Hello,

We build bench-top mass spectrometers and leak detectors, and we need a small air-cooled oil diffusion pump for them, 1,000 a year. Many of our customers have no cooling water.

The pump hangs upright from a horizontal ISO-K 63 port (ISO 1609). Our backing hose is fixed in place. It needs a KF16 flange (ISO 2861) facing up, 62 mm from the pump's axis, with its face 54 mm below the inlet face. Cooling air comes from a side panel at 90 degrees to the foreline, 130 mm from the axis. There is 200 mm of height below the port, and the pump may weigh 3 kg. Hoses snag and people lean on things, so it must stand 200 N sideways on the foreline flange and 100 N downward at the outer end of the cooling side.

We need 25 l/s of air at the port with the oil vapour kept out of our chamber, and a final pressure below 1e-6 mbar. The gas load is up to 0.2 mbar l/s. The backing pump moves 2.5 m3/h, but a worn one lets the foreline rise to 0.6 mbar. We use silicone pump oil.

The supply is 115 V, at most 250 W in all. The instrument switches and fuses heating and cooling separately. The pump should be ready in ten minutes and signal it. If the cooling fails, the heating must stop by itself while the cooling supply stays on. Fingers must not reach moving parts.

Users must be able to check the oil level, cold and running, without opening anything. They must also be able to take the inside out for washing in solvent, and change a dead heater without opening the vacuum.

This is a mid-priced product. A vacuum machining and fabrication shop will build it. Its lathe cannot cut grooves in a face, and this quantity won't pay for press dies.

The designer's answer:

## What the instrument fixes

Both flanges and their positions are given. At 0.2 mbar l/s, a backing pump of 2.5 m3/h (0.69 l/s) holds 0.29 mbar. The worn case of 0.6 mbar therefore sizes the last stage. With 250 W in all, I allow 200 W for heat and 12 W for a fan.

## Choices that shape the pump

| Question | Chosen | Rejected, and why |
|---|---|---|
| Shedding 200 W | 80 mm fan across five cast fins | Free air: at 10 W/m2K and 50 K it needs 0.4 m2. As 3 mm steel fins that is 0.2 m2 x 3 mm = 4.7 kg, over the limit alone |
| Heating the oil | Cartridge in a finned post inside the pool | Plate under the floor: 200 W through 19.6 cm2 is 10 W/cm2. The post offers about 50 cm2, so 4 W/cm2, which is kinder to the oil |
| Stages | Two ring nozzles and a side ejector | Rings only: the lower ring's vapour spreads to four times its throat area and leaves little margin against 0.6 mbar |
| Barrel | Investment casting | Turned bar: 88 mm x 152 mm is 7.3 kg of steel, mostly chips, and the arm and pads still have to be welded on |

## Three jets in a 50 mm bore

Vapour rises in one aluminium chimney stack. The top ring throat is 92 mm2 (18 mm stem in a 21 mm cap bore) and opens into 1,709 mm2, about 19 times. The second is 239 mm2 into 946 mm2, four times. The ejector grows only 1.44 times, from 9.5 to 11.4 mm, and blows straight into the foreline. Pressure thus builds stage by stage.

The 30 mm cap leaves 12.6 cm2 for gas. At 11.6 l/s per cm2 that admits 146 l/s, of which I expect the jet to catch about 65.

A 5.5 mm key on the boiler floor makes the ejector face the foreline. A jet put in turned stands at least 4.2 mm high. Only 2.75 mm is free under the baffle's rivet, so the baffle cannot be closed over the mistake.

## Keeping the oil where it belongs

A dish with eight 9 mm holes (5.1 cm2, 59 l/s) sits in the inlet, with a cone below it that hides the top nozzle. In series with 65 l/s this gives 31 l/s, less a little for the cone. The dish's rim lies on the fan-cooled flange, wedged down by a bevelled retaining ring. Three staggered plates catch oil in the foreline.

A spring between cone and cap presses the jet down with 11 N (3.2 N/mm x 3.45 mm) and takes up thermal growth. To wash the inside, the user winds out one ring and lifts out baffle, spring and jet.

## Boiler, heater and sight glass

The charge is 30 cc. A thin sleeve round the post lets oil in at its foot, so that boiling froth climbs the post and keeps it wet. The heater, 12.7 x 31.8 mm, carries 200 W on 12.7 cm2, about 16 W/cm2. It slides from below into a blind bore outside the vacuum.

A 3 mm glass shows the oil through a 20 mm port. At one atmosphere its bending stress is about 0.1 x 1.2 x (12/3)^2 = 1.9 MPa. An FFKM O-ring squeezed 25% seals it.

## Air, fan and wiring

The fan moves 14 l/s in free flow, so 200 W warms the air by about 12 K. A bent strap round the barrel carries it, resting on a fin, and a cast peg stops the strap turning. The fin level with the KF flange is cut straight, which leaves 19 mm to the flange's rim for the clamp.

A thermal switch opening at 182 C sits in the heater's live wire. The fan has its own lead and runs on after a trip. A second switch closes at 100 C as the ready signal.

## Pieces, materials and what each process asks

| Pieces | Material | Process | What it asks |
|---|---|---|---|
| Body, boiler | stainless 304 | investment cast, machined | even walls, fillets, stock on machined faces |
| Inlet flange | stainless 304L | turned; face grooves milled | suits the lathe's limit |
| Chimneys, cap, ejector | aluminium 6061-T6 | turned, ports drilled in a jig | round shapes |
| Baffle dish, cone | aluminium 3003-H14 | spun | inner bend radii of 2 to 3 mm in 1 mm sheet |
| Shield, cover, clamp, tray, retainer, base, jet spider | stainless 304 | laser, rolled or folded where needed | no dies |
| Fan strap | stainless 304, quarter hard | laser, bent | inner radii no less than the strip's thickness |
| Boiler sleeve, foreline baffle | stainless 304 | sawn; plates lasered; welded | simple fixtures |
| Insulation | ceramic fibre board, soft grade | cut flat, wrapped | plain outlines |
| Window, gasket | borosilicate, PTFE | ground; laser cut | glass never clamped on bare metal |
| Spring | stainless 304 wire, hard-drawn | coiled | 0.9 mm wire, 8 mm outside |

Heater, switches, fan, guards, O-ring, retaining rings, plugs and screws are bought.

## Order of assembly

1. Tack the sleeve to the boiler. Weld boiler and inlet flange to the body, clean, and leak-test.
2. Fit insulation, tray, heater and retainer. Slide the shield over them and tack it.
3. Fit O-ring, glass, gasket, clamp and cover.
4. Fit switches, cord, earth and clips; close the base.
5. Build the jet on its tie rod and lower it in. Add spring, baffle and ring, then the foreline baffle and circlip.
6. Spring the strap over the top fin, fit the fan, and only then tighten the strap's cross nut. Drawn first, it would close the tabs out of line with the fan's holes.

## Check against the brief

| Target | Verdict |
|---|---|
| ISO-K 63; KF16 at 62 and 54 mm | met |
| Height 200 mm | met, 176 |
| Panel at 130 mm | met, 115 to the outer guard |
| 3 kg | met, 2.6 kg reckoned |
| 250 W at 115 V | met, 212 W |
| 200 N on the foreline | about 13 MPa at the arm's root (6.9 N m bending, 9.7 N m twist, 23/17 mm tube); the 2.5 mm barrel wall round it to be tested |
| 100 N on the fan's outer end | to be tested: arms about 93 MPa (8.2 N m on 88 mm3). The strap is 2 mm strip, because in 1.5 mm the tabs' necks would twist at about 265 MPa in shear, near the limit of quarter-hard strip; now it is 265 x (1.5/2)^2 = 149 MPa |
| 25 l/s | to be tested; estimate 29 |
| 1e-6 mbar | to be tested; estimate 7e-8 |
| Oil vapour kept out of the chamber | no straight path from the top nozzle; the amount that creeps past to be tested |
| Gas load 0.2 mbar l/s | to be tested; estimate 0.25 |
| Foreline at 0.6 mbar | to be tested; estimate 0.8 |
| Heating and cooling fed separately | met, the fan has its own plug |
| Ready in ten minutes, with a signal | signal provided; time to be tested, estimate 7 minutes |
| Heating stops if cooling fails | wired so; the trip to be tested |
| Fingers | outside met: 5.9 mm gaps with the blades about 12 mm behind, where ISO 13857 asks for 10 mm. Inside missed: behind the flat guard the blades are about 7 mm away and the hub 3 mm, so its gaps must come down to 4 mm |
| Oil level visible | cold yes, 41 mm in a port from 35 to 55 mm; the hot level is estimated 1 mm below the port's top edge, to be tested |
| Washing; heater change | washing met, the jet's 49.2 mm foot passes the 50 mm bore. The heater leaves the vacuum closed, but must drop 21 mm below the pump's foot to clear the felt tray, where 24 mm is free: room for hand and key is to be tried, or an opening below asked of the buyer |
| No face grooving on the lathe, no press dies | met |
| Mid price | not costed; to be worked out for 1,000 a year before release |

Weak spots I accept, save where a change is named:

- The baffle costs more than half the bare speed.
- With less than about 27 cc of oil, the top of the post may run dry. That is a cold level of about 39 mm, so the lower cold mark stands there; 2 mm further down it would pass a post that may run dry. The lower hot mark is an estimate: 3 cc over 13.5 cm2 is 2.2 mm, or about 2.5 mm once the oil has swollen with heat, which puts it at 51.5 mm, under the upper one at 54 mm.
- The thermal switch resets itself, and there is no one-shot fuse behind it: this need is missed. A thermal one must join it in the heater's live wire, held against the barrel; its rating has to be tested, and must lie above what the barrel reaches there when the switch trips. Its seat, its insulation and its joints in the wire have to be worked out.
- The jet has no concentric tubes, so the oil is purified only a little.
- The shield's wall may reach about 95 C, and the barrel above is hotter. A hot-surface sign is engraved under the oil slot, where users look in; a plain cover would not warn them. The burn hazard stays open: the buyer must say whether hands can reach these walls in the instrument, and if so they need a guard.
- The instrument must run the fan for about ten minutes after the heater stops; the buyer has yet to be asked for this.

The model that follows doesn't have the fuse or the closer inner guard yet. These, the open points above and the tests below hold up its release. Next:

1. Wire in the fuse; blow it with the fan off and the switch bridged.
2. Measure the heat of shield and barrel.
3. Hang 100 N on the fan's outer end.
4. Run the pump on 27 cc, and check both lower oil marks against the cold and hot levels seen; if the post runs dry, they must go higher.

design.py (build123d, millimetres) builds the pieces and their assembly, and ends with product, the parts list, where each made piece names the folder of its shop programs. Its other words: bodies: what moves as one, the first standing still; joins: how the copies of a body hold; joints: a tree, each at 0 in the pose drawn; after: joints that move first; flexible: thin and springy; springs: their two ends; cables: drawn only; order: each copy with the way it comes from, and how far; show: about six seconds of the product at work; stands: false if it is held, hung or bolted down; mounted: what a wall, door or bench holds; along: threaded on before the wire is fixed; yearly: how many are made in a year; spec: the ratings, loads, sizes and flows of such a product; harnesses: wires and cables with their ends, holds and runs, cut to length; fills: oil, gas, sand, potting or vacuum in a vessel, not drawn. Part 1 of 2:

FILE: design.py
from math import asin, cos, degrees, hypot, radians, sin, sqrt, tan

from build123d import *


# Body: heights are above the foot of the shield. Fan at -x, foreline at -y.
HEIGHT, BARREL_R, BORE_R, BLEND = 176, 27.5, 25, 1.5
BODY_FOOT, FLOOR_Z, FLOOR_R, BODY_TOP, SPIGOT_R = 15, 18, 26, 167, BARREL_R
NECK_R, FIN_R, TOP_FIN_R, FIN_T, FIN_PITCH, FIN_FLAT = 29, 44, 40.5, 3, 16, 28
FIN_Z = [88 + FIN_PITCH * i for i in range(5)]
COLLAR_R, COLLAR_Z, SMALL_BLEND = 38, 54, 0.6
ELBOW_R, ELBOW_BORE_R, ELBOW_Y, ELBOW_Z, ELBOW_TOP, HEEL_R = 11.5, 8.5, -62, 73.5, 115, 8
GATE_R, GATE_X = 11.5, 38
PEG_D, PEG_H = 3, 2  # enters the fan strap, and keeps the fan square to the foreline
PAD_W, PAD_Y, SWITCH_X, SWITCH_Z, SWITCH_HOLES = 33, 34, 8.2, 72.5, 24
TAP_DEPTH, DRILL_DEPTH = 5.5, 6.5  # blind M3
TAP_DRILL, CLEARANCE = {3: 2.5, 4: 3.3}, {3: 3.4, 4: 4.5}

# Inlet: ISO 1609 ISO-K 63. Foreline: ISO 2861 KF16. Heights from the seal face.
ISO_R, ISO_T, ISO_RECESS_R, ISO_RECESS, CLAW_R, CLAW_DEPTH = 47.5, 12, 35, 4.5, (40, 45), 2  # claw groove
LIP_R, SEAT_R, SEAT_DEPTH, RIM_GROOVE_R, RIM_GROOVE_Z = 30.5, 27, 3.6, 1.5, -5.2  # the rim takes a bolt collar's 3 mm wire on a root of 92
CLIP_R, CLIP_T, CLIP_BEVEL, CLIP_GROOVE_R, CLIP_GROOVE = (24.7, 26.6, 27.6), 0.8, 15, 28.1, 0.8  # ring's bore, bevel and rim
RELIEF_R, RELIEF_H = 25.8, 2  # sinks the inlet's weld under the bore
KF_R, KF_RIM, KF_RECESS_R, KF_RECESS, KF_NECK_R, KF_BORE_R, KF_Z, KF_BORE = 15, 3, 8.6, 2.5, 9.9, 8, 122, 9.5
CIRCLIP_R, CIRCLIP_T, CIRCLIP_DEPTH, CIRCLIP_GROOVE = 8.4, 1, 6.5, 1.1  # DIN 472 16 x 1 over the foreline baffle
SLIP, ARRIS = 0.05, 0.3  # radial play of spigots; broken edges

# Sight glass: depths from the face of its boss
WINDOW_X, WINDOW_Z, WINDOW_W, PORT_R, BEZEL_R = -35, 45, 32.6, 10, 11.5
GLASS_R, GLASS_T, POCKET_R, WINDOW_HOLES, CLAMP_T, GASKET_R, GASKET_T = 13.5, 3, 14, 25, 2.5, 13.7, 0.5
GLASS_DEPTH = GASKET_T + GLASS_T  # the O-ring holds the lapped glass against the gasket, 0.3 off the ledge
ORING_R, ORING_CORD, LEDGE_DEPTH, GLAND_DEPTH = 11, 2, 3.8, 5  # squeezed 25%
SHEET, SHEET_BEND = 0.8, 0.8
COVER_X, COVER_Z, COVER_W, COVER_H, COVER_DEEP, COVER_ARC_R = -40.5, 41.5, 35, 65, 18.5, BARREL_R + 0.1
COVER_NOTCH, COVER_NOTCH_X, SLOT_W, SLOT_Z = FIN_T + 0.6, -34.4, 9.5, (31, 60)
COVER_SIDE_H = COVER_H - 2 * (SHEET + 0.2)
LEVEL_MARKS = [(1, 39), (1, 41), (-1, 51.5), (-1, 54)]  # side, height: full cold and full hot
MARK_W, MARK_DEPTH, MARK_Y = 0.15, 0.3, (5.5, 12)
SIGN_R, SIGN_LINE, SIGN_Z = 10, 0.8, 17  # hot-surface sign under the slot
SHIELD_PLAY, TACK_W, TACK_Z = 1.2, 2.5, 14  # a lug on each edge of the shield reaches the cover, and melts into the tack

# Boiler: heights from the underside of its floor
FLOOR_T, WELD_BEVEL, POST_R, POST_H, VANE_R, VANE_T, VANES = FLOOR_Z - BODY_FOOT, 1.8, 10, 35.5, 16.4, 2, 8
SLEEVE_R, SLEEVE_WALL = 17, 0.5  # the pool's head lifts boiling oil between post and sleeve, and keeps the post wet
STUD_R, STUD_CIRCLE, STUD_H, STUD_DROP, LEG_DROP = 3.2, 15.5, 5.5, 3, 12
KEY_W, KEY_H, KEY_LEAD, KEY_R = 7.4, 5.5, 2, SLEEVE_R + 1  # higher than the jet can lift: the baffle won't close over a jet that is turned
CLOCK_D, CLOCK_DEPTH, CLOCK_Y = 3, 2.5, 21  # hole for the pin of the welding fixture, which sets the key opposite the foreline
HEATER_R, HEATER_L, HEATER_BORE, HEATER_PLAY = 6.35, 31.8, 30, 0.02  # ground cartridge 1/2 x 1 1/4 inch, up to 1/16 longer as sold
TRAY_R, TRAY_HOLE_R, RETAINER_W, RETAINER_HOLE_R = 37, 9, 22, 5  # the tray shuts the felt off from the wires
TRAY_Z = BODY_FOOT - STUD_DROP - SHEET
LUG_T, WASHER_T = 0.8, {3: 0.4, 4: 0.5}  # earth lug; DIN 6797 washers
BASE_R, BASE_FLAT, BASE_Z, PLATE = 36.5, -24, BODY_FOOT - LEG_DROP - SHEET, 1.5
FELT_T, FELT_H, FELT_GAP = 8, COLLAR_Z - TRAY_Z - SHEET, 40.5
CORD_Z, CORD_D, CORD_ANGLE, CORD_HOLE, CORD_FLATS, CORD_BITE = 7.1, 5.7, 90, 11, 9.9, 0.5  # the grip's double-D hole and jaw
GROMMET_ANGLE, GROMMET_BORE, GROMMET_HOLE, EARTH_ANGLE = 55, 6, 8, 125
LEAD_CLIP_Z, LEAD_CLIP_T, LEAD_CLIP_W, LEAD_CLIP_GAP, MAINS_CLIP, READY_CLIP, STUD_FOOT = 38, 1, 7, 2, 5, 2.5, 0.8  # P-clips under the switches

# Jet: each piece's heights from its own lower end.
# One chimney: light fractions boil off in the hot gap round its skirt, and the ejector carries them away
SKIRT_R, SKIRT_TOP_R, SKIRT_WALL, SKIRT_H, SHOULDER_H, FOOT_R, FOOT_H = 20.7, 19.2, 1.2, 38, 44, 24.6, 2.5
LOWER_R, LOWER_BORE_R, LOWER_TOP_R, LOWER_NECK_R, LOWER_LIP, LOWER_H = 18, 14.5, 13, 15.5, 77.5, 88
NOTCH_W, NOTCH_H, KEY_NOTCH_W, KEY_NOTCH_H, EJECTOR_H, EJECTOR_ROOT = 6, 4, 8, KEY_H + 0.5, ELBOW_Z - FLOOR_Z, 12
EJECTOR_R, EJECTOR_HEAD_R, EJECTOR_THROAT_R, EJECTOR_MOUTH_R, EJECTOR_L, PRESS = 6.5, 7.2, 4.75, 5.7, 11, 0.045  # knurled seat
TOP_THROAT, THROAT, SOCKET = 1.5, 2, 2  # nozzle gaps, for 0.4 g/s of vapour at 2 mbar; depth of the centring recesses
UPPER_R, UPPER_SEAT, STEM_R, STEM_BORE_R, STEM_NECK_R, STEM_ROOT, STEM_LIP, UPPER_H = 22, 15, 9, 7.5, 8.5, 26, 51, 60
CAP_R, CAP_SEAT, CAP_H, CAP_PIN_R, CAP_PIN_H, CAP_TAP, CAP_DRILL, VENT_D = 15, 15, 18.5, 3, 6.5, 7, 8, 1
LOWER_PORTS, UPPER_PORTS = (8, 8, 82.5), (6, 6, 55)  # count, diameter, height
SPIDER_H, SPIDER_T, SPIDER_HUB_R, SPIDER_R, WAVE_GAP = 74, 3, 4.7, LOWER_BORE_R - 0.25, 0.7  # anchor of the tie rod
VENT_H = CAP_SEAT + CAP_DRILL - 0.2
UPPER_Z = FLOOR_Z + LOWER_H - UPPER_SEAT
CAP_Z = UPPER_Z + UPPER_H - CAP_SEAT

# Baffles
BAFFLE_T, BAFFLE_BEND, DISH_R, DISH_FLAT_R, DISH_BOWL_R, DISH_SLOPE = 1, 3, 26.6, 7, 18, 28
DISH_HOLES, DISH_HOLE_D, DISH_HOLE_R = 8, 9, 13
CONE_R, CONE_SLOPE, RIVET_HOLE = 17, 50, 3.1
DISH_DEPTH = (DISH_BOWL_R - DISH_FLAT_R) * tan(radians(DISH_SLOPE))
DISH_Z = HEIGHT - SEAT_DEPTH + BAFFLE_T - DISH_DEPTH  # the rim lies on the cooled flange
SPRING_D, SPRING_WIRE, SPRING_COILS, SPRING_FREE = 8, 0.9, 5, 14.5  # 11 N fitted
SPRING_FITTED = DISH_Z - 2 * BAFFLE_T - CAP_Z - CAP_H
TRAP_ROD_D, TRAP_ROD_L, TRAP_R, TRAP_FLAT, TRAP_Z = 4, 51, 7.7, 4.5, (92.5, 102.5, 112.5)

# Fan (80 x 80 x 38, holes on a 71.5 square), guards and strap
FAN_W, FAN_L, FAN_HOLES, FAN_FLANGE, FAN_BORE_R, HUB_R = 80, 38, 71.5, 3.5, 38.5, 23
FAN_BOOT, BOOT_R = (-29.5, 31.5, 22), 4.5
WIRE, RING_R, WIRE_CROSS = 1.6, (8, 15.5, 23, 30.5, 38), 1.3  # rings and ribs lie so far apart where they are welded
EYE_R, EYE_ANGLE, VEE_R = 3, 270, 7
JOG_H, JOG_AT, JOG_ANGLE, JOG_R = 4.4, 40, 55, 2.4  # the step in the outer guard's ribs
STRAP_T, STRAP_BEND, STRAP_W, TAB_ROOT = 2, 2, 11, 32
ARM_X = -10  # from here out the arms lie on the fin; the bow clears its blend
CROSS_X = -BARREL_R - 2.1  # the cross screw closes the loop at the barrel, and draws the strap tight
TAB_X, TAB_Y, TAB_Z, TAB_HOLE_Z = -69.5, 42.5, (-6, 11), 3.3  # heights from the bow's middle
STRAP_Z = FIN_Z[3] + FIN_T - TAB_Z[0]
FAN_Z = STRAP_Z + TAB_HOLE_Z - FAN_HOLES / 2

# Turned and spun outlines, as (radius, height)
ISO_SOCKET = BODY_TOP - HEIGHT
KF_TAPER = KF_RIM + (KF_R - KF_NECK_R) * tan(radians(15))
LOWER_OUTSIDE = [(LOWER_NECK_R, LOWER_H), (LOWER_NECK_R, LOWER_LIP + 1), (LOWER_R, LOWER_LIP), (LOWER_R, SHOULDER_H),
                 (SKIRT_TOP_R, SKIRT_H), (SKIRT_R, FOOT_H), (FOOT_R, FOOT_H), (FOOT_R, 1), (FOOT_R - 0.6, 0)]
LOWER_INSIDE = [(SKIRT_R - SKIRT_WALL, 0), (SKIRT_TOP_R - SKIRT_WALL, SKIRT_H), (LOWER_BORE_R, SHOULDER_H + 1),
                (LOWER_BORE_R, SPIDER_H), (LOWER_TOP_R, SPIDER_H), (LOWER_TOP_R, LOWER_H)]
UPPER_OUTSIDE = [(STEM_NECK_R, UPPER_H), (STEM_NECK_R, STEM_LIP + 0.5), (STEM_R, STEM_LIP), (STEM_R, STEM_ROOT),
                 (UPPER_R, UPPER_SEAT - 1), (UPPER_R, 0)]
UPPER_INSIDE = [(UPPER_R - 0.5, 0), (LOWER_R + THROAT, 3.5), (LOWER_R + THROAT, UPPER_SEAT - SOCKET),
                (LOWER_NECK_R + SLIP, UPPER_SEAT - SOCKET), (LOWER_NECK_R + SLIP, UPPER_SEAT), (LOWER_TOP_R, UPPER_SEAT),
                (STEM_BORE_R, STEM_ROOT - 3), (STEM_BORE_R, UPPER_H)]
CAP_OUTSIDE = [(CAP_PIN_R, CAP_H + CAP_PIN_H), (CAP_PIN_R, CAP_H), (STEM_R, CAP_H), (CAP_R, 10), (CAP_R, 0)]
CAP_INSIDE = [(CAP_R - 1, 0), (STEM_R + TOP_THROAT, 5), (STEM_R + TOP_THROAT, CAP_SEAT - SOCKET),  # aims at the wall above the stem's root
              (STEM_NECK_R + SLIP, CAP_SEAT - SOCKET), (STEM_NECK_R + SLIP, CAP_SEAT)]
EJECTOR_OUTSIDE = [(EJECTOR_R - 0.2, 0), (EJECTOR_R + PRESS, 0.8), (EJECTOR_R + PRESS, LOWER_R - EJECTOR_ROOT),
                   (EJECTOR_HEAD_R, LOWER_R - EJECTOR_ROOT), (EJECTOR_HEAD_R, EJECTOR_L)]
EJECTOR_INSIDE = [(EJECTOR_MOUTH_R, EJECTOR_L), (EJECTOR_THROAT_R, 3), (EJECTOR_THROAT_R, 0)]
DISH_LINE = [(RIVET_HOLE / 2, 0), (DISH_FLAT_R, 0), (DISH_BOWL_R, DISH_DEPTH), (DISH_R, DISH_DEPTH)]
CONE_LINE = [(RIVET_HOLE / 2, 0), (DISH_FLAT_R, 0), (CONE_R, (CONE_R - DISH_FLAT_R) * tan(radians(CONE_SLOPE)))]


def radial(angle, r, z):
    """The plane that faces outward at radius r, height z."""
    out = Vector(1, 0, 0).rotate(Axis.Z, angle)
    return Plane(out * r + Vector(0, 0, z), (0, 0, 1), out)


UP = (Align.CENTER, Align.CENTER, Align.MIN)
DOWN = (Align.CENTER, Align.CENTER, Align.MAX)
WINDOW = Plane((WINDOW_X, 0, WINDOW_Z), (0, -1, 0), (-1, 0, 0))
PAD = Plane((0, PAD_Y, SWITCH_Z), (-1, 0, 0), (0, 1, 0))
FAN = Plane((TAB_X - WIRE, 0, FAN_Z), (0, -1, 0), (-1, 0, 0))
SHIELD_GAP, TACK_GAP = (degrees(asin((COVER_W / 2 + play) / (COLLAR_R - SHEET))) for play in (SHIELD_PLAY, 0))
GRIP, GROMMET, EARTH = (radial(angle, COLLAR_R, CORD_Z) for angle in (CORD_ANGLE, GROMMET_ANGLE, EARTH_ANGLE))
EARTH_SEAT = EARTH.offset(-SHEET - 0.2 - WASHER_T[4])
CLIPS = Plane((0, COLLAR_R + STUD_FOOT, LEAD_CLIP_Z), PAD.x_dir, PAD.z_dir)
PLUG = Plane((50, 115, 15), (0, 0, 1), (0.6, 0.8, 0))
FAN_PLUG = Plane((-14, 115, 3), (0, 0, 1), (0.6, 0.8, 0))
READY_PLUG = Plane((8, 98, 3), (0, 0, 1), (0.6, 0.8, 0))


def turned(outline):
    with BuildPart() as part:
        with BuildSketch(Plane.XZ):
            Polygon(*outline, align=None)
        revolve(axis=Axis.Z)
    return part.part


def ring(inner, outer, height):
    return turned([(inner, 0), (outer, 0), (outer, height), (inner, height)])


def tapped(thread=TAP_DEPTH, depth=DRILL_DEPTH):
    """The room of a blind M3 hole, downward from z = 0."""
    core = TAP_DRILL[3] / 2
    return turned([(0, 0), (1.5, 0), (1.5, -thread), (core, -thread), (core, -depth), (0, -depth - core * tan(radians(20)))])


def mandrel(line):
    with BuildLine() as curve:
        FilletPolyline(*line, radius=BAFFLE_BEND)
    return curve.wire()


def spun(line):
    with BuildPart() as part:
        with BuildSketch(Plane.XZ):
            with BuildLine():
                add(mandrel(line))
                offset(amount=BAFFLE_T, side=Side.RIGHT)
            make_face()
        revolve(axis=Axis.Z)
    return part.part


def elbow(top, radius=ELBOW_R):
    """The mitred side arm or its bore; their heels are rounded about one centre."""
    with BuildPart() as part:
        with Locations((0, ELBOW_Y, ELBOW_Z - radius - 0.1)):
            Cylinder(radius + 0.1, top, align=UP)
        fillet(part.edges().sort_by(Axis.Z)[0], HEEL_R - ELBOW_R + radius)
        Box(4 * radius, -2 * ELBOW_Y, top, align=UP)
        with BuildLine(Plane.YZ):
            Polyline((0, ELBOW_Z), (ELBOW_Y, ELBOW_Z), (ELBOW_Y, top))
        with BuildSketch(radial(-90, 0, ELBOW_Z)):
            Circle(radius)
        sweep(transition=Transition.RIGHT, mode=Mode.INTERSECT)
    return part.part


def body_casting(stock=0):
    """The body with stock on the faces that are machined."""
    foot, top = BODY_FOOT - stock, BODY_TOP + stock
    with BuildPart() as part:
        with BuildSketch(Plane.YZ) as section:
            Polygon((0, foot), (BARREL_R, foot), (BARREL_R, FIN_Z[4]), (NECK_R, FIN_Z[4]), (NECK_R, top), (0, top), align=None)
            for z, r in zip(FIN_Z, [FIN_R] * 4 + [TOP_FIN_R]):
                with Locations((0, z)):
                    Rectangle(r, FIN_T, align=Align.MIN)
            seat = FIN_Z[3] + FIN_T  # of the fan strap
            fillet([v for v in section.vertices() if 0 < v.X < NECK_R + 1 and foot + 1 < v.Y < top - 1 and abs(v.Y - seat) > 0.1], BLEND)
            fillet([v for v in section.vertices() if 0 < v.X < NECK_R and abs(v.Y - seat) < 0.1], SMALL_BLEND)
            fillet([v for v in section.vertices() if v.X > COLLAR_R], 0.4)
        revolve(axis=Axis.Z)
        with Locations(*[(0, -FIN_FLAT - FIN_R / 2, FIN_Z[i] + FIN_T / 2) for i in (0, 2)]):
            Box(2 * FIN_R, FIN_R, 3 * FIN_T, mode=Mode.SUBTRACT)
        add(elbow(ELBOW_TOP))
        with Locations(radial(0, 0, ELBOW_Z)):
            Cylinder(GATE_R, GATE_X + stock, align=UP)
        fillet([e for e in part.edges().filter_by(GeomType.BSPLINE)
                if abs(hypot(e.center().X, e.center().Y) - BARREL_R) < 0.01 and e.center().Z < FIN_Z[0] - BLEND], 1)
        with BuildSketch(Plane.XY.offset(COLLAR_Z)):
            Circle(COLLAR_R)
            split(bisect_by=Plane.YZ.offset(WINDOW_X - stock))
        extrude(amount=FIN_T)
        fillet([e for e in part.edges(Select.LAST).filter_by(GeomType.CIRCLE) if e.radius < NECK_R and abs(e.center().Z - COLLAR_Z) <= FIN_T], SMALL_BLEND)
        with Locations((0, ELBOW_Y, KF_Z)):
            add(turned([(0, -KF_BORE), (KF_NECK_R, -KF_BORE), (KF_NECK_R, -KF_TAPER), (KF_R, -KF_RIM), (KF_R, stock), (0, stock)]))
        fillet([e for e in part.edges(Select.LAST).filter_by(GeomType.CIRCLE) if abs(e.radius - KF_NECK_R) < 0.01], SMALL_BLEND)
        with Locations(radial(0, 0, STRAP_Z)):
            Cylinder(PEG_D / 2, BARREL_R + PEG_H, align=UP)
        with BuildSketch(PAD.offset(stock)):
            Rectangle(PAD_W, FIN_Z[0] - COLLAR_Z - FIN_T)
        extrude(amount=-PAD_Y)
        with BuildSketch(WINDOW.offset(stock)):
            RectangleRounded(WINDOW_W, WINDOW_W, 3)
        extrude(amount=WINDOW_X)
        Cylinder(BORE_R - stock, HEIGHT, align=UP, mode=Mode.SUBTRACT)
        with Locations(WINDOW.offset(stock)):
            CounterBoreHole(PORT_R - stock, POCKET_R - stock, LEDGE_DEPTH, BORE_R)
        add(foreline_core(stock), mode=Mode.SUBTRACT)
    return part.part


def foreline_core(stock):
    with BuildPart() as part:
        add(elbow(KF_Z - KF_BORE, ELBOW_BORE_R))
        with Locations((0, ELBOW_Y, KF_Z)):
            Cylinder(KF_BORE_R - stock, 2 * KF_BORE)
    return part.part


def make_body():
    with BuildPart() as part:
        add(body_casting())
        Cylinder(FLOOR_R + SLIP, FLOOR_Z, align=UP, mode=Mode.SUBTRACT)
        with Locations((0, 0, HEIGHT - ISO_T)):
            add(ring(SPIGOT_R, FIN_R, ISO_T), mode=Mode.SUBTRACT)
        with Locations((0, 0, BODY_TOP)):
            Hole(RELIEF_R, RELIEF_H)
        with Locations((0, ELBOW_Y, KF_Z)):
            Hole(KF_RECESS_R, KF_RECESS)
            with Locations((0, 0, -CIRCLIP_DEPTH)):
                Cylinder(CIRCLIP_R, CIRCLIP_GROOVE, align=DOWN, mode=Mode.SUBTRACT)
        with Locations(WINDOW.offset(-GLAND_DEPTH)):
            add(ring(ORING_R, POCKET_R, GLAND_DEPTH), mode=Mode.SUBTRACT)
        with Locations(WINDOW), GridLocations(WINDOW_HOLES, WINDOW_HOLES, 2, 2):
            add(tapped(), mode=Mode.SUBTRACT)
        with Locations(PAD), GridLocations(2 * SWITCH_X, SWITCH_HOLES, 2, 2):
            add(tapped(), mode=Mode.SUBTRACT)
    return part.part


def clip_flank(r):
    """A point on the bevel by which the retaining ring wedges the baffle on its seat."""
    return r, BAFFLE_T + CLIP_T - SEAT_DEPTH - (r - CLIP_R[1]) * tan(radians(CLIP_BEVEL))


def make_inlet_flange():
    floor = clip_flank(CLIP_GROOVE_R)[1] - CLIP_GROOVE
    with BuildPart() as part:
        add(turned([(SEAT_R, 0), (ISO_R, 0), (ISO_R, -ISO_T), (SPIGOT_R + SLIP, -ISO_T), (SPIGOT_R + SLIP, ISO_SOCKET),
                    (RELIEF_R, ISO_SOCKET), (RELIEF_R, ISO_SOCKET + RELIEF_H), (BORE_R, ISO_SOCKET + RELIEF_H), (BORE_R, -SEAT_DEPTH),
                    (SEAT_R, -SEAT_DEPTH), (SEAT_R, floor), (CLIP_GROOVE_R, floor), clip_flank(CLIP_GROOVE_R), clip_flank(SEAT_R)]))
        chamfer(part.edges().filter_by(GeomType.CIRCLE).group_by(SortBy.RADIUS)[-1], ARRIS)
        for z, groove in ((-ISO_RECESS, ring(LIP_R, ISO_RECESS_R, ISO_RECESS)), (-ISO_T, ring(*CLAW_R, CLAW_DEPTH))):
            add(Pos(0, 0, z) * groove, mode=Mode.SUBTRACT)
        with Locations((0, 0, RIM_GROOVE_Z)):
            Torus(ISO_R, RIM_GROOVE_R, mode=Mode.SUBTRACT)
    return part.part


def boiler_casting(stock=0):
    with BuildPart() as part:
        Cylinder(FLOOR_R + stock, FLOOR_T, align=UP)
        with BuildSketch(Plane.XY.offset(FLOOR_T)) as star:
            Circle(POST_R)
            with PolarLocations(VANE_R / 2, VANES):
                Rectangle(VANE_R, VANE_T)
            fillet(star.vertices(), 0.9)
        extrude(amount=POST_H - FLOOR_T)
        fillet(part.faces().filter_by(Axis.Z).sort_by(Axis.Z)[1].inner_wires()[0].edges(), 0.7)
        for angle, drop in ((0, LEG_DROP), (90, STUD_DROP)):
            with Locations((0, 0, STUD_H)), PolarLocations(STUD_CIRCLE, 2, angle):
                Cylinder(STUD_R, STUD_H + drop + stock, align=DOWN)
        fillet([e for e in part.edges().filter_by_position(Axis.Z, 0, 0).filter_by(GeomType.CIRCLE) if e.radius < POST_R], 0.7)
        with BuildSketch(Plane.XZ.offset(1 - BORE_R)) as key:  # keys the jet, so that the ejector faces the foreline
            Rectangle(KEY_W, FLOOR_T + KEY_H, align=(Align.CENTER, Align.MIN))
            chamfer(key.vertices().group_by(Axis.Y)[-1], KEY_LEAD)
        extrude(amount=BORE_R - 1 - KEY_R)
        with Locations((0, CLOCK_Y)):
            Cylinder(CLOCK_D / 2, CLOCK_DEPTH, align=UP, mode=Mode.SUBTRACT)
    return part.part


def make_boiler():
    with BuildPart() as part:
        add(boiler_casting())
        chamfer(part.edges().filter_by(GeomType.CIRCLE).group_by(SortBy.RADIUS)[-1].sort_by(Axis.Z)[0], WELD_BEVEL)
        add(turned([(0, 0), (HEATER_R, 0), (HEATER_R, HEATER_BORE), (HEATER_R - 0.1, HEATER_BORE + 0.7),
                    (0, HEATER_BORE + 0.7 + (HEATER_R - 0.1) * tan(radians(20)))]), mode=Mode.SUBTRACT)
        for angle, drop in ((0, LEG_DROP), (90, STUD_DROP)):
            with Locations((0, 0, -drop)), PolarLocations(STUD_CIRCLE, 2, angle):
                add(tapped(), rotation=(180, 0, 0), mode=Mode.SUBTRACT)
    return part.part


def make_boiler_sleeve():
    """Stands on the four bosses of the floor; oil enters between them."""
    return ring(SLEEVE_R - SLEEVE_WALL, SLEEVE_R, POST_H - STUD_H)


def ports(count, r, z):
    return [radial(360 / count * (i + 0.5), r, z) for i in range(count)]


def chimney(outline, count, d, z):
    """A turned tube with a ring of vapour holes in its neck."""
    with BuildPart() as part:
        add(turned(outline))
        with Locations(*ports(count, outline[0][0], z)):
            Hole(d / 2, outline[0][0] - outline[-1][0] + 1)
    return part.part


def make_lower_chimney():
    with BuildPart() as part:
        add(chimney(LOWER_OUTSIDE + LOWER_INSIDE, *LOWER_PORTS))
        with Locations(radial(-90, 0, EJECTOR_H)):
            Cylinder(EJECTOR_R, BORE_R, align=UP, mode=Mode.SUBTRACT)
        with PolarLocations(SKIRT_R, 4):  # oil returns through these
            Box(10, NOTCH_W, NOTCH_H, align=UP, mode=Mode.SUBTRACT)
        with Locations((0, SKIRT_R)):
            Box(KEY_NOTCH_W, 10, KEY_NOTCH_H, align=UP, mode=Mode.SUBTRACT)
    return part.part


def make_upper_chimney():
    return chimney(UPPER_OUTSIDE + UPPER_INSIDE, *UPPER_PORTS)


def make_jet_cap():
    with BuildPart() as part:
        add(turned([(0, CAP_H + CAP_PIN_H), *CAP_OUTSIDE, *CAP_INSIDE, (0, CAP_SEAT)]))
        add(Pos(0, 0, CAP_SEAT) * Rot(180, 0, 0) * tapped(CAP_TAP, CAP_DRILL), mode=Mode.SUBTRACT)
        with Locations(radial(90, 0, VENT_H)):  # vents the blind thread
            Cylinder(VENT_D / 2, CAP_R, align=UP, mode=Mode.SUBTRACT)
    return part.part


def make_ejector():
    return turned(EJECTOR_OUTSIDE + EJECTOR_INSIDE)


def make_jet_spider():
    with BuildPart() as part:
        with BuildSketch() as star:
            Circle(SPIDER_HUB_R)
            with PolarLocations(SPIDER_R / 2, 3, 90):
                Rectangle(SPIDER_R, SPIDER_T)
            fillet(star.vertices(), 1.2)
        extrude(amount=SPIDER_T)
        Hole(CLEARANCE[3] / 2)
    return part.part


def dish_holes():
    at = Pos(DISH_HOLE_R, 0, (DISH_HOLE_R - DISH_FLAT_R) * tan(radians(DISH_SLOPE))) * Rot(0, -DISH_SLOPE, 0)
    return [Rot(0, 0, 360 / DISH_HOLES * (i + 0.5)) * at for i in range(DISH_HOLES)]


def make_baffle_dish():
    with BuildPart() as part:
        add(spun(DISH_LINE))
        with Locations(*dish_holes()):
            Cylinder(DISH_HOLE_D / 2, 4 * BAFFLE_T, mode=Mode.SUBTRACT)
    return part.part


def make_baffle_cone():
    return spun(CONE_LINE)


def make_spring():
    return ring(SPRING_D / 2 - SPRING_WIRE, SPRING_D / 2, SPRING_FITTED)


def make_foreline_rod():
    return ring(0, TRAP_ROD_D / 2, TRAP_ROD_L)


def make_foreline_plate():
    with BuildPart() as part:
        Cylinder(TRAP_R, PLATE, align=UP)
        Hole(TRAP_ROD_D / 2 + 0.08)
        split(bisect_by=Plane.YZ.offset(TRAP_FLAT), keep=Keep.BOTTOM)
    return part.part


def make_window():
    with BuildPart() as part:
        Cylinder(GLASS_R, GLASS_T, align=UP)
        chamfer(part.edges().filter_by(GeomType.CIRCLE), ARRIS)
    return part.part


def make_window_gasket():
    return ring(PORT_R, GASKET_R, GASKET_T)


def make_window_clamp():
    with BuildPart() as part:
        with BuildSketch():
            RectangleRounded(WINDOW_W, WINDOW_W, 3)
        extrude(amount=CLAMP_T)
        with Locations((0, 0, CLAMP_T)):
            CounterSinkHole(PORT_R, BEZEL_R, counter_sink_angle=90)
        with GridLocations(WINDOW_HOLES, WINDOW_HOLES, 2, 2):
            Hole(CLEARANCE[3] / 2)
    return part.part


def hot_sign():
    """A warning triangle with three waves of heat over a bar."""
    wave = [(0.4 * sin(radians(45 * i)), 0.4 * i - 1.4) for i in range(9)]
    with BuildSketch() as sign:
        for r, mode in ((SIGN_R, Mode.ADD), (SIGN_R - 2 * SIGN_LINE, Mode.SUBTRACT)):
            Polygon(*[(r * sin(radians(a)), r * cos(radians(a))) for a in (0, 240, 120)], align=None, mode=mode)
        with Locations((0, -2.8)):
            Rectangle(8, SIGN_LINE)
        with Locations((-2.5, 0), (0, 0), (2.5, 0)):
            Polygon(*[(x + SIGN_LINE / 2, y) for x, y in wave], *[(x - SIGN_LINE / 2, y) for x, y in reversed(wave)], align=None)
    return sign.sketch


def make_window_cover():
    """A folded box; its top and bottom follow the barrel, and its sides straddle the collar."""
    bend = SHEET + SHEET_BEND
    with BuildPart() as part:
        for plane, span, length in ((Plane.XY, COVER_W, COVER_H), (Plane.XZ, COVER_H, COVER_W)):
            with BuildSketch(Plane((COVER_X, 0, COVER_Z), plane.x_dir, plane.z_dir)):
                with Locations((COVER_DEEP, 0)):
                    RectangleRounded(2 * COVER_DEEP, span, bend)
                    RectangleRounded(2 * (COVER_DEEP - SHEET), span - 2 * SHEET, SHEET_BEND, mode=Mode.SUBTRACT)
                split(bisect_by=Plane.YZ.offset(COVER_DEEP), keep=Keep.BOTTOM)
            extrude(amount=length / 2 - bend, both=True)
        with BuildSketch(Plane((COVER_X + bend, 0, COVER_Z), (0, 1, 0), (1, 0, 0))):  # the flanges widen to close the corners
            with GridLocations(COVER_W - SHEET, 0, 2, 1):
                Rectangle(SHEET, COVER_SIDE_H)
            with GridLocations(0, COVER_H - SHEET, 1, 2):
                Rectangle(COVER_W, SHEET)
        extrude(amount=COVER_DEEP - bend)
        Cylinder(COVER_ARC_R, HEIGHT, align=UP, mode=Mode.SUBTRACT)
        with Locations((0, 0, COLLAR_Z + FIN_T / 2)):
            Box(-2 * COVER_NOTCH_X, COVER_W, COVER_NOTCH, mode=Mode.SUBTRACT)
        with BuildSketch(Plane.YZ.offset(COVER_X)):
            with Locations((0, sum(SLOT_Z) / 2)):
                SlotOverall(SLOT_Z[1] - SLOT_Z[0], SLOT_W, rotation=90)
        extrude(amount=SHEET, mode=Mode.SUBTRACT)
        with Locations(*[(COVER_X, way * sum(MARK_Y) / 2, z) for way, z in LEVEL_MARKS]):
            Box(2 * MARK_DEPTH, MARK_Y[1] - MARK_Y[0], MARK_W, mode=Mode.SUBTRACT)
        with BuildSketch(Plane((COVER_X, 0, SIGN_Z), WINDOW.x_dir, WINDOW.z_dir)):
            add(hot_sign())
        extrude(amount=-MARK_DEPTH, mode=Mode.SUBTRACT)
    return part.part


def band(inner, outer, height, start, end):
    """A part of a ring, between two angles."""
    with BuildPart() as part:
        with BuildSketch(Plane.XZ.rotated((0, 0, start))):
            with Locations((inner, 0)):
                Rectangle(outer - inner, height, align=Align.MIN)
        revolve(axis=Axis.Z, revolution_arc=end - start)
    return part.part


def cord_hole():
    with BuildSketch() as hole:
        Circle(CORD_HOLE / 2)
        Rectangle(CORD_FLATS, 2 * CORD_HOLE, mode=Mode.INTERSECT)
    return hole.sketch


def make_heat_shield():
    with BuildPart() as part:
        add(band(COLLAR_R - SHEET, COLLAR_R, COLLAR_Z, SHIELD_GAP - 180, 180 - SHIELD_GAP))
        with Locations((0, 0, TACK_Z - TACK_W / 2)):
            add(band(COLLAR_R - SHEET, COLLAR_R, TACK_W, TACK_GAP - 180, 180 - TACK_GAP))
        for at, d in ((GROMMET, GROMMET_HOLE), (EARTH, CLEARANCE[4])):
            with Locations(at):
                Hole(d / 2, 5)
        with BuildSketch(GRIP):
            add(cord_hole())
        extrude(amount=-5, mode=Mode.SUBTRACT)
    return part.part


def make_insulation():
    return band(BARREL_R, BARREL_R + FELT_T, FELT_H, FELT_GAP - 180, 180 - FELT_GAP)


def make_floor_felt():
    with BuildPart() as part:
        Cylinder(BARREL_R, STUD_DROP, align=UP)
        Hole(HEATER_R + 0.5)
        with PolarLocations(STUD_CIRCLE, 4):
            Hole(STUD_R + 0.5)
    return part.part


def notched_disc(radius):
    """The outline of a plate in the shield, clear of cord grip and grommet."""
    with BuildSketch() as disc:
        Circle(radius)
        for angle, deep, wide in ((CORD_ANGLE, 4.6, CORD_HOLE), (GROMMET_ANGLE, 2.5, GROMMET_BORE)):
            with PolarLocations(COLLAR_R, 1, angle):
                Rectangle(2 * deep, wide, mode=Mode.SUBTRACT)
    return disc.sketch


def make_felt_tray():
    with BuildPart() as part:
        with BuildSketch():
            add(notched_disc(TRAY_R))
            Rectangle(COLLAR_R, COVER_W + 0.6, align=(Align.MAX, Align.CENTER), mode=Mode.SUBTRACT)
            Circle(COVER_ARC_R - 0.3)
        extrude(amount=SHEET)
        Hole(TRAY_HOLE_R)  # pliers reach the heater's cold end
        for angle, r in ((0, STUD_R + 0.5), (90, CLEARANCE[3] / 2)):
            with PolarLocations(STUD_CIRCLE, 2, angle):
                Hole(r)
    return part.part


def make_base_plate():
    with BuildPart() as part:
        extrude(notched_disc(BASE_R), SHEET)
        split(bisect_by=Plane.YZ.offset(BASE_FLAT))
        with PolarLocations(STUD_CIRCLE, 2):
            Hole(CLEARANCE[3] / 2)
    return part.part


def make_heater_retainer():
    """A bridge on two screws, under the heater's rim."""
    with BuildPart() as part:
        with BuildSketch():
            SlotOverall(2 * STUD_CIRCLE + 10, RETAINER_W, rotation=90)
        extrude(amount=SHEET)
        Hole(RETAINER_HOLE_R)
        with PolarLocations(STUD_CIRCLE, 2, 90):
            Hole(CLEARANCE[3] / 2)
    return part.part


def make_fan_strap():
    with BuildPart() as part:
        with BuildSketch(Plane.XY.offset(TAB_Z[0])):
            with BuildLine():
                CenterArc((0, 0), BARREL_R, -90, 180)
                for way in (1, -1):
                    FilletPolyline((0, way * BARREL_R), (TAB_X, way * BARREL_R), (TAB_X, way * TAB_Y), radius=STRAP_T + STRAP_BEND)
                offset(amount=STRAP_T, side=Side.RIGHT)
            make_face()
        extrude(amount=TAB_Z[1] - TAB_Z[0])
        with Locations((TAB_X, 0, STRAP_W), (ARM_X, 0, -STRAP_W)):
            Box(-2 * TAB_X, 2 * TAB_ROOT, STRAP_W, align=(Align.MIN, Align.CENTER, Align.CENTER), mode=Mode.SUBTRACT)
        with Locations(Plane.YZ.offset(TAB_X)), Locations((FAN_HOLES / 2, TAB_HOLE_Z), (-FAN_HOLES / 2, TAB_HOLE_Z)):
            Hole(2)  # tapped M4
        with Locations(Plane.YZ):
            Hole(CLEARANCE[PEG_D] / 2)
        with Locations(Plane.XZ), Locations((CROSS_X, 0)):
            Hole(CLEARANCE[4] / 2)
    return part.part


# Bought parts

def make_guard(jog):
    """Five rings and two vees of wire with an eye at each end; the vees step up over the rings, or lie flat under them."""
    low, neck = WIRE / 2, FAN_HOLES / sqrt(2) - 2 * EYE_R * sin(radians(60))
    high = low + jog
    with BuildPart() as rib:
        with BuildLine() as path:
            if jog:
                FilletPolyline((VEE_R, 0, high), (JOG_AT, 0, high), (JOG_AT + jog / tan(radians(JOG_ANGLE)), 0, low), (neck, 0, low), radius=JOG_R)
            else:
                Line((VEE_R, 0, low), (neck, 0, low))
            CenterArc((neck, -EYE_R, low), EYE_R, 90, -60)
            CenterArc((FAN_HOLES / sqrt(2), 0, low), EYE_R, 210, EYE_ANGLE)
            mirror(about=Plane.XZ.rotated((0, 0, 45)))
            CenterArc((VEE_R, VEE_R, high), VEE_R, 180, 90)
        with BuildSketch(Plane(path.wire() @ 0, z_dir=path.wire() % 0)):
            Circle(WIRE / 2)
        sweep(path=path.wire())
    with BuildPart() as part:
        with PolarLocations(0, 2, -45):
            add(rib.part)
        with Locations((0, 0, high - WIRE_CROSS if jog else low + WIRE_CROSS)):
            for r in RING_R:
                Torus(r, WIRE / 2)
    return part.part


def make_fan_frame():
    with BuildPart() as part:
        add(turned([(0, 0), (60, 0), (60, FAN_FLANGE), (47, FAN_FLANGE), (41, 20), (41, FAN_L - FAN_FLANGE),
                    (60, FAN_L - FAN_FLANGE), (60, FAN_L), (0, FAN_L)]))
        with BuildSketch():
            RectangleRounded(FAN_W, FAN_W, 4)
            with GridLocations(FAN_HOLES, FAN_HOLES, 2, 2):
                Circle(2.2, mode=Mode.SUBTRACT)
        extrude(amount=FAN_L, mode=Mode.INTERSECT)
        with Locations(Plane(FAN_BOOT, z_dir=(-1, 1, 0))):
            Sphere(BOOT_R)
        with BuildPart(mode=Mode.SUBTRACT):
            add(turned([(0, 0), (45, 0), (FAN_BORE_R, 18), (FAN_BORE_R, FAN_L - 4), (42, FAN_L), (0, FAN_L)]))
            Box(FAN_W - 2, FAN_W - 2, FAN_L, align=UP, mode=Mode.INTERSECT)
        with Locations((0, 0, FAN_L)):
            Cylinder(HUB_R, 5, align=DOWN)
            Cylinder(6, FAN_L - 6, align=DOWN)
            with PolarLocations(31, 4, 25):
                Box(21, 3, 3, align=DOWN)
    return part.part


def make_fan_impeller():
    with BuildPart() as blade:
        for r, chord, pitch in ((HUB_R - 4, 29, 50), (FAN_BORE_R, 40, 34)):
            with BuildSketch(Plane.YZ.offset(r)):
                with Locations((0, 17)):
                    Rectangle(chord, 1.2, rotation=pitch)
        loft()
        Cylinder(FAN_BORE_R - 1, FAN_L, align=UP, mode=Mode.INTERSECT)
    with BuildPart() as part:
        add(turned([(0, 2), (HUB_R - 2, 2), (HUB_R, 4), (HUB_R, FAN_L - 6), (6.05, FAN_L - 6), (6.05, 5.9), (0, 5.9)]))
        with PolarLocations(0, 5):
            add(blade.part)
    return part.part


def make_screw(d, length, head_d, head_h, socket=None, dome=True):
    """A machine screw with a hexagon socket, or else a slot."""
    with BuildPart() as part:
        with BuildSketch(Plane.XZ):
            with BuildLine():
                rim = (head_d / 2, 0.4 if dome else head_h - 0.4)
                crown = (head_d * (0.2 if dome else 0.45), head_h)
                Polyline(crown, (0, head_h), (0, -length), (d / 2 - 0.4, -length), (d / 2, 0.4 - length), (d / 2, 0), (head_d / 2, 0), rim)
                RadiusArc(crown, rim, head_d / 2)
            make_face()
        revolve(axis=Axis.Z)
        with BuildSketch(Plane.XY.offset(head_h)):
            RegularPolygon(socket / 2, 6, major_radius=False) if socket else Rectangle(head_d, 1)
        extrude(amount=-head_h * 0.55, mode=Mode.SUBTRACT)
    return part.part


def make_nut(d, flats, height):
    with BuildPart() as part:
        with BuildSketch():
            RegularPolygon(flats / 2, 6, major_radius=False)
            Circle(d / 2, mode=Mode.SUBTRACT)
        extrude(amount=height)
    return part.part


def make_lock_nut(d, flats, height):
    with BuildPart() as part:
        add(make_nut(d, flats, 0.8 * d))
        add(ring(d / 2, 0.45 * flats, height))
    return part.part


def make_fan_nut():
    with BuildPart() as part:
        add(make_nut(4, 7, 3.2 + WASHER_T[4]))
        with PolarLocations(3.6, 8):
            Box(1.4, 1.6, WASHER_T[4], align=UP)
    return part.part


def make_circlip():
    with BuildPart() as part:
        add(band(CIRCLIP_R - 1.8, CIRCLIP_R, CIRCLIP_T, 25, 335))
        with PolarLocations(6.2, 2, 35, 290, endpoint=True):
            Cylinder(1.7, CIRCLIP_T, align=UP)
            Hole(0.85)
    return part.part


def make_retaining_ring():
    (bore, knee, rim), under = CLIP_R, BAFFLE_T - SEAT_DEPTH
    with BuildPart() as part:
        with BuildSketch(Plane.XZ):
            Polygon((bore, under), (rim, under), clip_flank(rim), clip_flank(knee), (bore, under + CLIP_T), align=None)
        revolve(axis=Axis.Z, revolution_arc=325)
    return part.part


def make_p_clip(width):
    with BuildPart() as part:
        with BuildSketch(Plane.XZ):
            with Locations((SWITCH_X, 0)):
                Rectangle(SWITCH_X + LEAD_CLIP_W / 2, LEAD_CLIP_T, align=(Align.MAX, Align.MIN))
            with Locations((SWITCH_X, LEAD_CLIP_T + LEAD_CLIP_GAP / 2)):
                SlotOverall(width + 2 * LEAD_CLIP_T, LEAD_CLIP_GAP + 2 * LEAD_CLIP_T)
                SlotOverall(width, LEAD_CLIP_GAP, mode=Mode.SUBTRACT)
        extrude(amount=LEAD_CLIP_W / 2, both=True)
        Hole(CLEARANCE[3] / 2)
    return part.part


def make_clip_stud():
    return turned([(0, -STUD_FOOT), (2.25, -STUD_FOOT), (2.25, 0), (1.5, 0), (1.5, 8 - STUD_FOOT), (0, 8 - STUD_FOOT)])


def make_rivet():
    with BuildPart() as part:
        with Locations((0, 0, -1)):
            Sphere(2.8)
        split(bisect_by=Plane.XY)
        Cylinder(1.5, BAFFLE_T, align=DOWN)
        mirror(about=Plane.XY.offset(-BAFFLE_T))
    return part.part


def make_switch(shrouded):
    with BuildPart() as part:
        with BuildSketch():
            SlotCenterToCenter(SWITCH_HOLES, 6, rotation=90)
            with GridLocations(0, SWITCH_HOLES, 1, 2):
                Circle(1.6, mode=Mode.SUBTRACT)
        extrude(amount=0.6)
        add(turned([(0, 0), (7.3, 0), (7.3, 7), (7.9, 7), (7.9, 8), (0, 8)]))
        with Locations((0, 0, 8)), GridLocations(0, 7, 1, 2):
            if shrouded:  # keeps fingers off the mains terminals
                Box(8.4, 6, 16, align=UP)
                Box(7, 4.6, 16, align=UP, mode=Mode.SUBTRACT)
            Box(4.8, 0.5, 2, align=UP)  # the roots of the tabs
    return part.part


def make_bush(bore, hole, outside, inside):
    """A bush that snaps into the shield; outside and inside are the lengths of its head and barb."""
    r, neck = hole / 2 - 0.1, -SHEET - 0.5
    return turned([(bore / 2, outside), (r + 1.2, outside), (r + 1.2, 0), (r, 0), (r, neck), (r + 0.6, neck),
                   (r - 0.3, neck - inside), (bore / 2, neck - inside)])


def make_cord_grip():
    with BuildPart() as part:
        add(make_bush(CORD_D - 0.2, CORD_HOLE, 4, 3))
        with Locations((0, 0, -1.5), (0, 0, 1.5)):  # the jaws bite into the jacket as the bush is pressed home
            add(turned([(CORD_D / 2, -1), (CORD_D / 2, 1), (CORD_D / 2 - CORD_BITE, 0)]))
        with GridLocations(CORD_FLATS - 0.2 + CORD_HOLE, 0, 2, 1):
            Box(CORD_HOLE, CORD_HOLE, CORD_HOLE, align=DOWN, mode=Mode.SUBTRACT)
    return part.part

def make_mains_plug():
    with BuildPart() as part:
        add(turned([(0, 0), (6, 0), (6, 9), (11, 15), (11, 28), (12.5, 28), (12.5, 36), (10.5, 36), (10.5, 44), (14, 44),
                    (14, 60), (10, 60), (10, 64), (8.5, 64), (8.5, 54), (0, 54)]))
        Box(9, 24, 7, align=UP)
        with Locations((0, 0, 45)), PolarLocations(14, 12):
            Box(2, 2.5, 14, align=UP)
        with Locations((0, 0, 54)), PolarLocations(4, 3):
            Cylinder(0.8, 8, align=UP)
    return part.part


def make_small_plug(pins):
    with BuildPart() as part:
        Box(6, 4.2 * pins + 1.6, 10, align=UP)
        with Locations((0, 0, 10)), GridLocations(0, 4.2, 1, pins):
            Box(3.6, 3.6, 8, align=UP)
    return part.part


if __name__ == "__main__":
    flip = Rot(180, 0, 0)
    window, pad, fan, clips = WINDOW.location, PAD.location, FAN.location, CLIPS.location
    corners = [Pos(x * FAN_HOLES / 2, y * FAN_HOLES / 2) for y in (1, -1) for x in (1, -1)]
    studs = [Pos(0, y, TRAY_Z - SHEET) * flip for y in (STUD_CIRCLE, -STUD_CIRCLE)]
    legs = [Pos(x, 0, BASE_Z) * flip for x in (STUD_CIRCLE, -STUD_CIRCLE)]
    plate, fan_screw, fan_nut = make_foreline_plate(), make_screw(4, 50, 7.6, 3), make_fan_nut()
    screw, switch_screw = make_screw(3, 6, 5.7, 1.65, 2), make_screw(3, 5, 5.7, 1.65, 2)
    washer, lock_washer = ring(1.6, 3, WASHER_T[3]), ring(2.15, 4, WASHER_T[4])
    spider_z, arm_y = FLOOR_Z + SPIDER_H - SPIDER_T, BARREL_R + STRAP_T
    assembly = Compound(children=[
        Pos() * make_body(),  # Body-1
        Pos(0, 0, HEIGHT) * make_inlet_flange(),  # Inlet flange-1
        Pos(0, 0, BODY_FOOT) * make_boiler(),  # Boiler-1
        Pos(0, 0, BODY_FOOT + STUD_H) * make_boiler_sleeve(),  # Boiler sleeve-1
        Pos(0, 0, FLOOR_Z) * make_lower_chimney(),  # Lower chimney-1
        Pos(0, 0, UPPER_Z) * make_upper_chimney(),  # Upper chimney-1
        Pos(0, 0, CAP_Z) * make_jet_cap(),  # Jet cap-1
        radial(-90, EJECTOR_ROOT, ELBOW_Z).location * make_ejector(),  # Ejector-1
        Pos(0, 0, spider_z) * make_jet_spider(),  # Jet spider-1
        Pos(0, 0, CAP_Z + CAP_SEAT + CAP_TAP - 1) * ring(0, 1.5, -75),  # Tie rod-1
        Pos(0, 0, CAP_Z + CAP_SEAT) * flip * make_nut(3, 5.5, 2.4),  # Jam nut-1
        Pos(0, 0, spider_z) * flip * ring(1.6, 3.5, 0.5),  # Rod washer-1
        Pos(0, 0, spider_z - WAVE_GAP) * flip * make_lock_nut(3, 5.5, 3.7),  # Rod nut-1
        Pos(0, 0, CAP_Z + CAP_H) * make_spring(),  # Spring-1
        Pos(0, 0, DISH_Z) * Rot(0, 0, 28) * make_baffle_dish(),  # Baffle dish-1
        Pos(0, 0, DISH_Z - 2 * BAFFLE_T) * flip * make_baffle_cone(),  # Baffle cone-1
        Pos(0, 0, DISH_Z) * make_rivet(),  # Rivet-1
        Pos(0, 0, HEIGHT) * Rot(0, 0, 80) * make_retaining_ring(),  # Retaining ring-1
        Pos(0, ELBOW_Y, ELBOW_Z - sqrt(ELBOW_BORE_R ** 2 - TRAP_ROD_D ** 2 / 4)) * make_foreline_rod(),  # Foreline rod-1
        *[Pos(0, ELBOW_Y, z) * Rot(0, 0, 180 * i - 90) * plate for i, z in enumerate(TRAP_Z)],  # Foreline plate
        Pos(0, ELBOW_Y, KF_Z - CIRCLIP_DEPTH - CIRCLIP_T) * Rot(0, 0, -120) * make_circlip(),  # Circlip-1
        window * Pos(0, 0, -(GLAND_DEPTH + GLASS_DEPTH) / 2) * Torus(ORING_R + ORING_CORD / 2, ORING_CORD / 2),  # O-ring-1
        window * Pos(0, 0, -GLASS_DEPTH) * make_window(),  # Window-1
        window * Pos(0, 0, -GASKET_T) * make_window_gasket(),  # Window gasket-1
        window * make_window_clamp(),  # Window clamp-1
        *[window * at * Pos(0, 0, CLAMP_T) * screw for at in GridLocations(WINDOW_HOLES, WINDOW_HOLES, 2, 2)],  # Window screw
        Pos() * make_window_cover(),  # Window cover-1
        Pos() * make_heat_shield(),  # Heat shield-1
        Pos(0, 0, TRAY_Z + SHEET) * make_insulation(),  # Insulation-1
        Pos(0, 0, TRAY_Z + SHEET) * make_floor_felt(),  # Floor felt-1
        Pos(0, 0, TRAY_Z) * make_felt_tray(),  # Felt tray-1
        Pos(0, 0, TRAY_Z) * ring(0, HEATER_R - HEATER_PLAY, HEATER_L),  # Heater-1
        Pos(0, 0, TRAY_Z - SHEET) * make_heater_retainer(),  # Heater retainer-1
        *[at * washer for at in studs],  # Retainer washer
        *[at * Pos(0, 0, WASHER_T[3]) * screw for at in studs],  # Retainer screw
        EARTH_SEAT.location * lock_washer,  # Earth washer-1
        EARTH_SEAT.offset(-LUG_T).location * flip * make_screw(4, 8, 7.6, 2.2, 2.5),  # Earth screw-1
        EARTH.location * fan_nut,  # Earth nut-1
        Pos(0, 0, BASE_Z) * make_base_plate(),  # Base plate-1
        *[at * washer for at in legs],  # Base washer
        *[at * Pos(0, 0, WASHER_T[3]) * screw for at in legs],  # Base screw
        clips * make_clip_stud(),  # Clip stud-1
        clips * Rot(0, 0, 180) * make_p_clip(MAINS_CLIP),  # Mains clip-1
        clips * Pos(0, 0, LEAD_CLIP_T) * make_p_clip(READY_CLIP),  # Ready clip-1
        clips * Pos(0, 0, 2 * LEAD_CLIP_T) * make_lock_nut(3, 5.5, 3.7),  # Clip nut-1
        pad * Pos(-SWITCH_X, 0) * make_switch(True),  # Thermal switch-1
        pad * Pos(SWITCH_X, 0) * make_switch(False),  # Ready switch-1
        *[pad * at * Pos(0, 0, 0.6) * switch_screw for at in GridLocations(2 * SWITCH_X, SWITCH_HOLES, 2, 2)],  # Switch screw
        GRIP.location * make_cord_grip(),  # Cord grip-1
        GROMMET.location * make_bush(GROMMET_BORE, GROMMET_HOLE, 1.5, 1.5),  # Grommet-1
        PLUG.location * make_mains_plug(),  # Mains plug-1
        FAN_PLUG.location * make_small_plug(3),  # Fan plug-1
        READY_PLUG.location * make_small_plug(2),  # Ready plug-1
        Pos(0, 0, STRAP_Z) * make_fan_strap(),  # Fan strap-1
        Pos(CROSS_X, arm_y, STRAP_Z) * Rot(-90, 0, 0) * make_lock_nut(4, 7, 5),  # Cross nut-1
        Pos(CROSS_X, -arm_y - WASHER_T[4], STRAP_Z) * Rot(90, 0, 0) * make_screw(4, 65, 7, 4, 3, dome=False),  # Cross screw-1
        fan * make_fan_frame(),  # Fan frame-1
        fan * make_fan_impeller(),  # Fan impeller-1
        fan * Pos(0, 0, FAN_L) * make_guard(JOG_H),  # Outer guard-1
        fan * flip * make_guard(0),  # Inner guard-1
        *[fan * at * Pos(0, 0, FAN_L + WIRE) * fan_screw for at in corners],  # Fan screw
        Pos(CROSS_X, -arm_y, STRAP_Z) * Rot(90, 0, 0) * lock_washer,  # Lock washer-1
        *[fan * at * Pos(0, 0, -WIRE) * flip * fan_nut for at in corners[2:]],  # Fan nut
    ])


def made(name, material, finish, **more):
    return {name: {"folder": name.lower().replace(" ", "_"), "material": material, "finish": finish, **more}}


def copies(name, *numbers):
    return [f"{name}-{n}" for n in numbers]


def put(what, way=None, travel=30, **more):
    return {"put": [what] if isinstance(what, str) else what, **({"from": way, "travel": travel} if way else {}), **more}


def switch_tab(way):
    return {"on": "Thermal switch-1", "by": "spade 4.8", "at": [SWITCH_X, PAD_Y + 10, SWITCH_Z + 3.5 * way], "out": BACK}


def in_clip(name, x, under=LEAD_CLIP_T):
    return {"by": name, "at": [x, CLIPS.origin.Y + under + LEAD_CLIP_GAP / 2, LEAD_CLIP_Z], "along": ABOVE}


def through_grommet(side):
    return [GROMMET.from_local_coords((0, 1.4 * side, z)) for z in (-6, 6)]


def coil(height):
    """One turn of the cord beside its plug."""
    return [PLUG.from_local_coords((height, y, z)) for y, z in ((28, -20), (56, 12), (28, 48))]


NEUTRAL_AT = [27, -2, CORD_Z]
VOLTS, WATTS = 115, 200
AMPS = round(WATTS / VOLTS, 2)
SS, HARD_SS, MATT = "stainless steel 304", "stainless spring steel 301", "stainless steel"
ALU, SOFT_ALU = "aluminium 6061-T6", "aluminium 3003-H14"
ABOVE, BELOW, FRONT, BACK, LEFT, RIGHT = (0, 0, 1), (0, 0, -1), (0, -1, 0), (0, 1, 0), (-1, 0, 0), (1, 0, 0)
FAN_UNIT, FELT = "axial fan 80 x 80 x 38, 115 V 12 W, 30 cfm, impedance protected", "ceramic fibre board"
HEATER_LEAD, HOT_BULLET = "AWG20 white glass-braided nickel", "bullet, nickel-plated steel, PTFE insulated"

product = {
    "name": "Air-cooled oil diffusion pump, ISO-K 63",
    "yearly": 1000,
    "pieces": {
        **made("Body", SS, MATT), **made("Boiler", SS, MATT),  # cast as CF8
        **made("Inlet flange", "stainless steel 304L", MATT), **made("Boiler sleeve", SS, MATT),
        **made("Lower chimney", ALU, "aluminium"), **made("Upper chimney", ALU, "aluminium"),
        **made("Jet cap", ALU, "aluminium", threads=[{"male": False, "d": 3, "pitch": 0.5, "from": [0, 0, CAP_SEAT], "to": [0, 0, CAP_SEAT + CAP_TAP]}]),
        **made("Ejector", ALU, "aluminium"), **made("Jet spider", SS, MATT),
        **made("Spring", SS, MATT),
        **made("Baffle dish", SOFT_ALU, "aluminium"), **made("Baffle cone", SOFT_ALU, "aluminium"),
        **made("Foreline rod", SS, MATT), **made("Foreline plate", SS, MATT),
        **made("Window", "borosilicate glass 3.3", "clear"), **made("Window gasket", "PTFE", "white plastic"),
        **made("Window clamp", SS, MATT), **made("Window cover", SS, MATT), **made("Heat shield", SS, MATT),
        **made("Insulation", FELT, "white felt"), **made("Floor felt", FELT, "white felt"),
        **made("Felt tray", SS, MATT), **made("Heater retainer", SS, MATT), **made("Base plate", SS, MATT),
        **made("Fan strap", SS, MATT, threads=[  # quarter-hard strip
            {"male": False, "d": 4, "pitch": 0.7, "from": [TAB_X, y, TAB_HOLE_Z], "to": [TAB_X + STRAP_T, y, TAB_HOLE_Z]}
            for y in (FAN_HOLES / 2, -FAN_HOLES / 2)]),
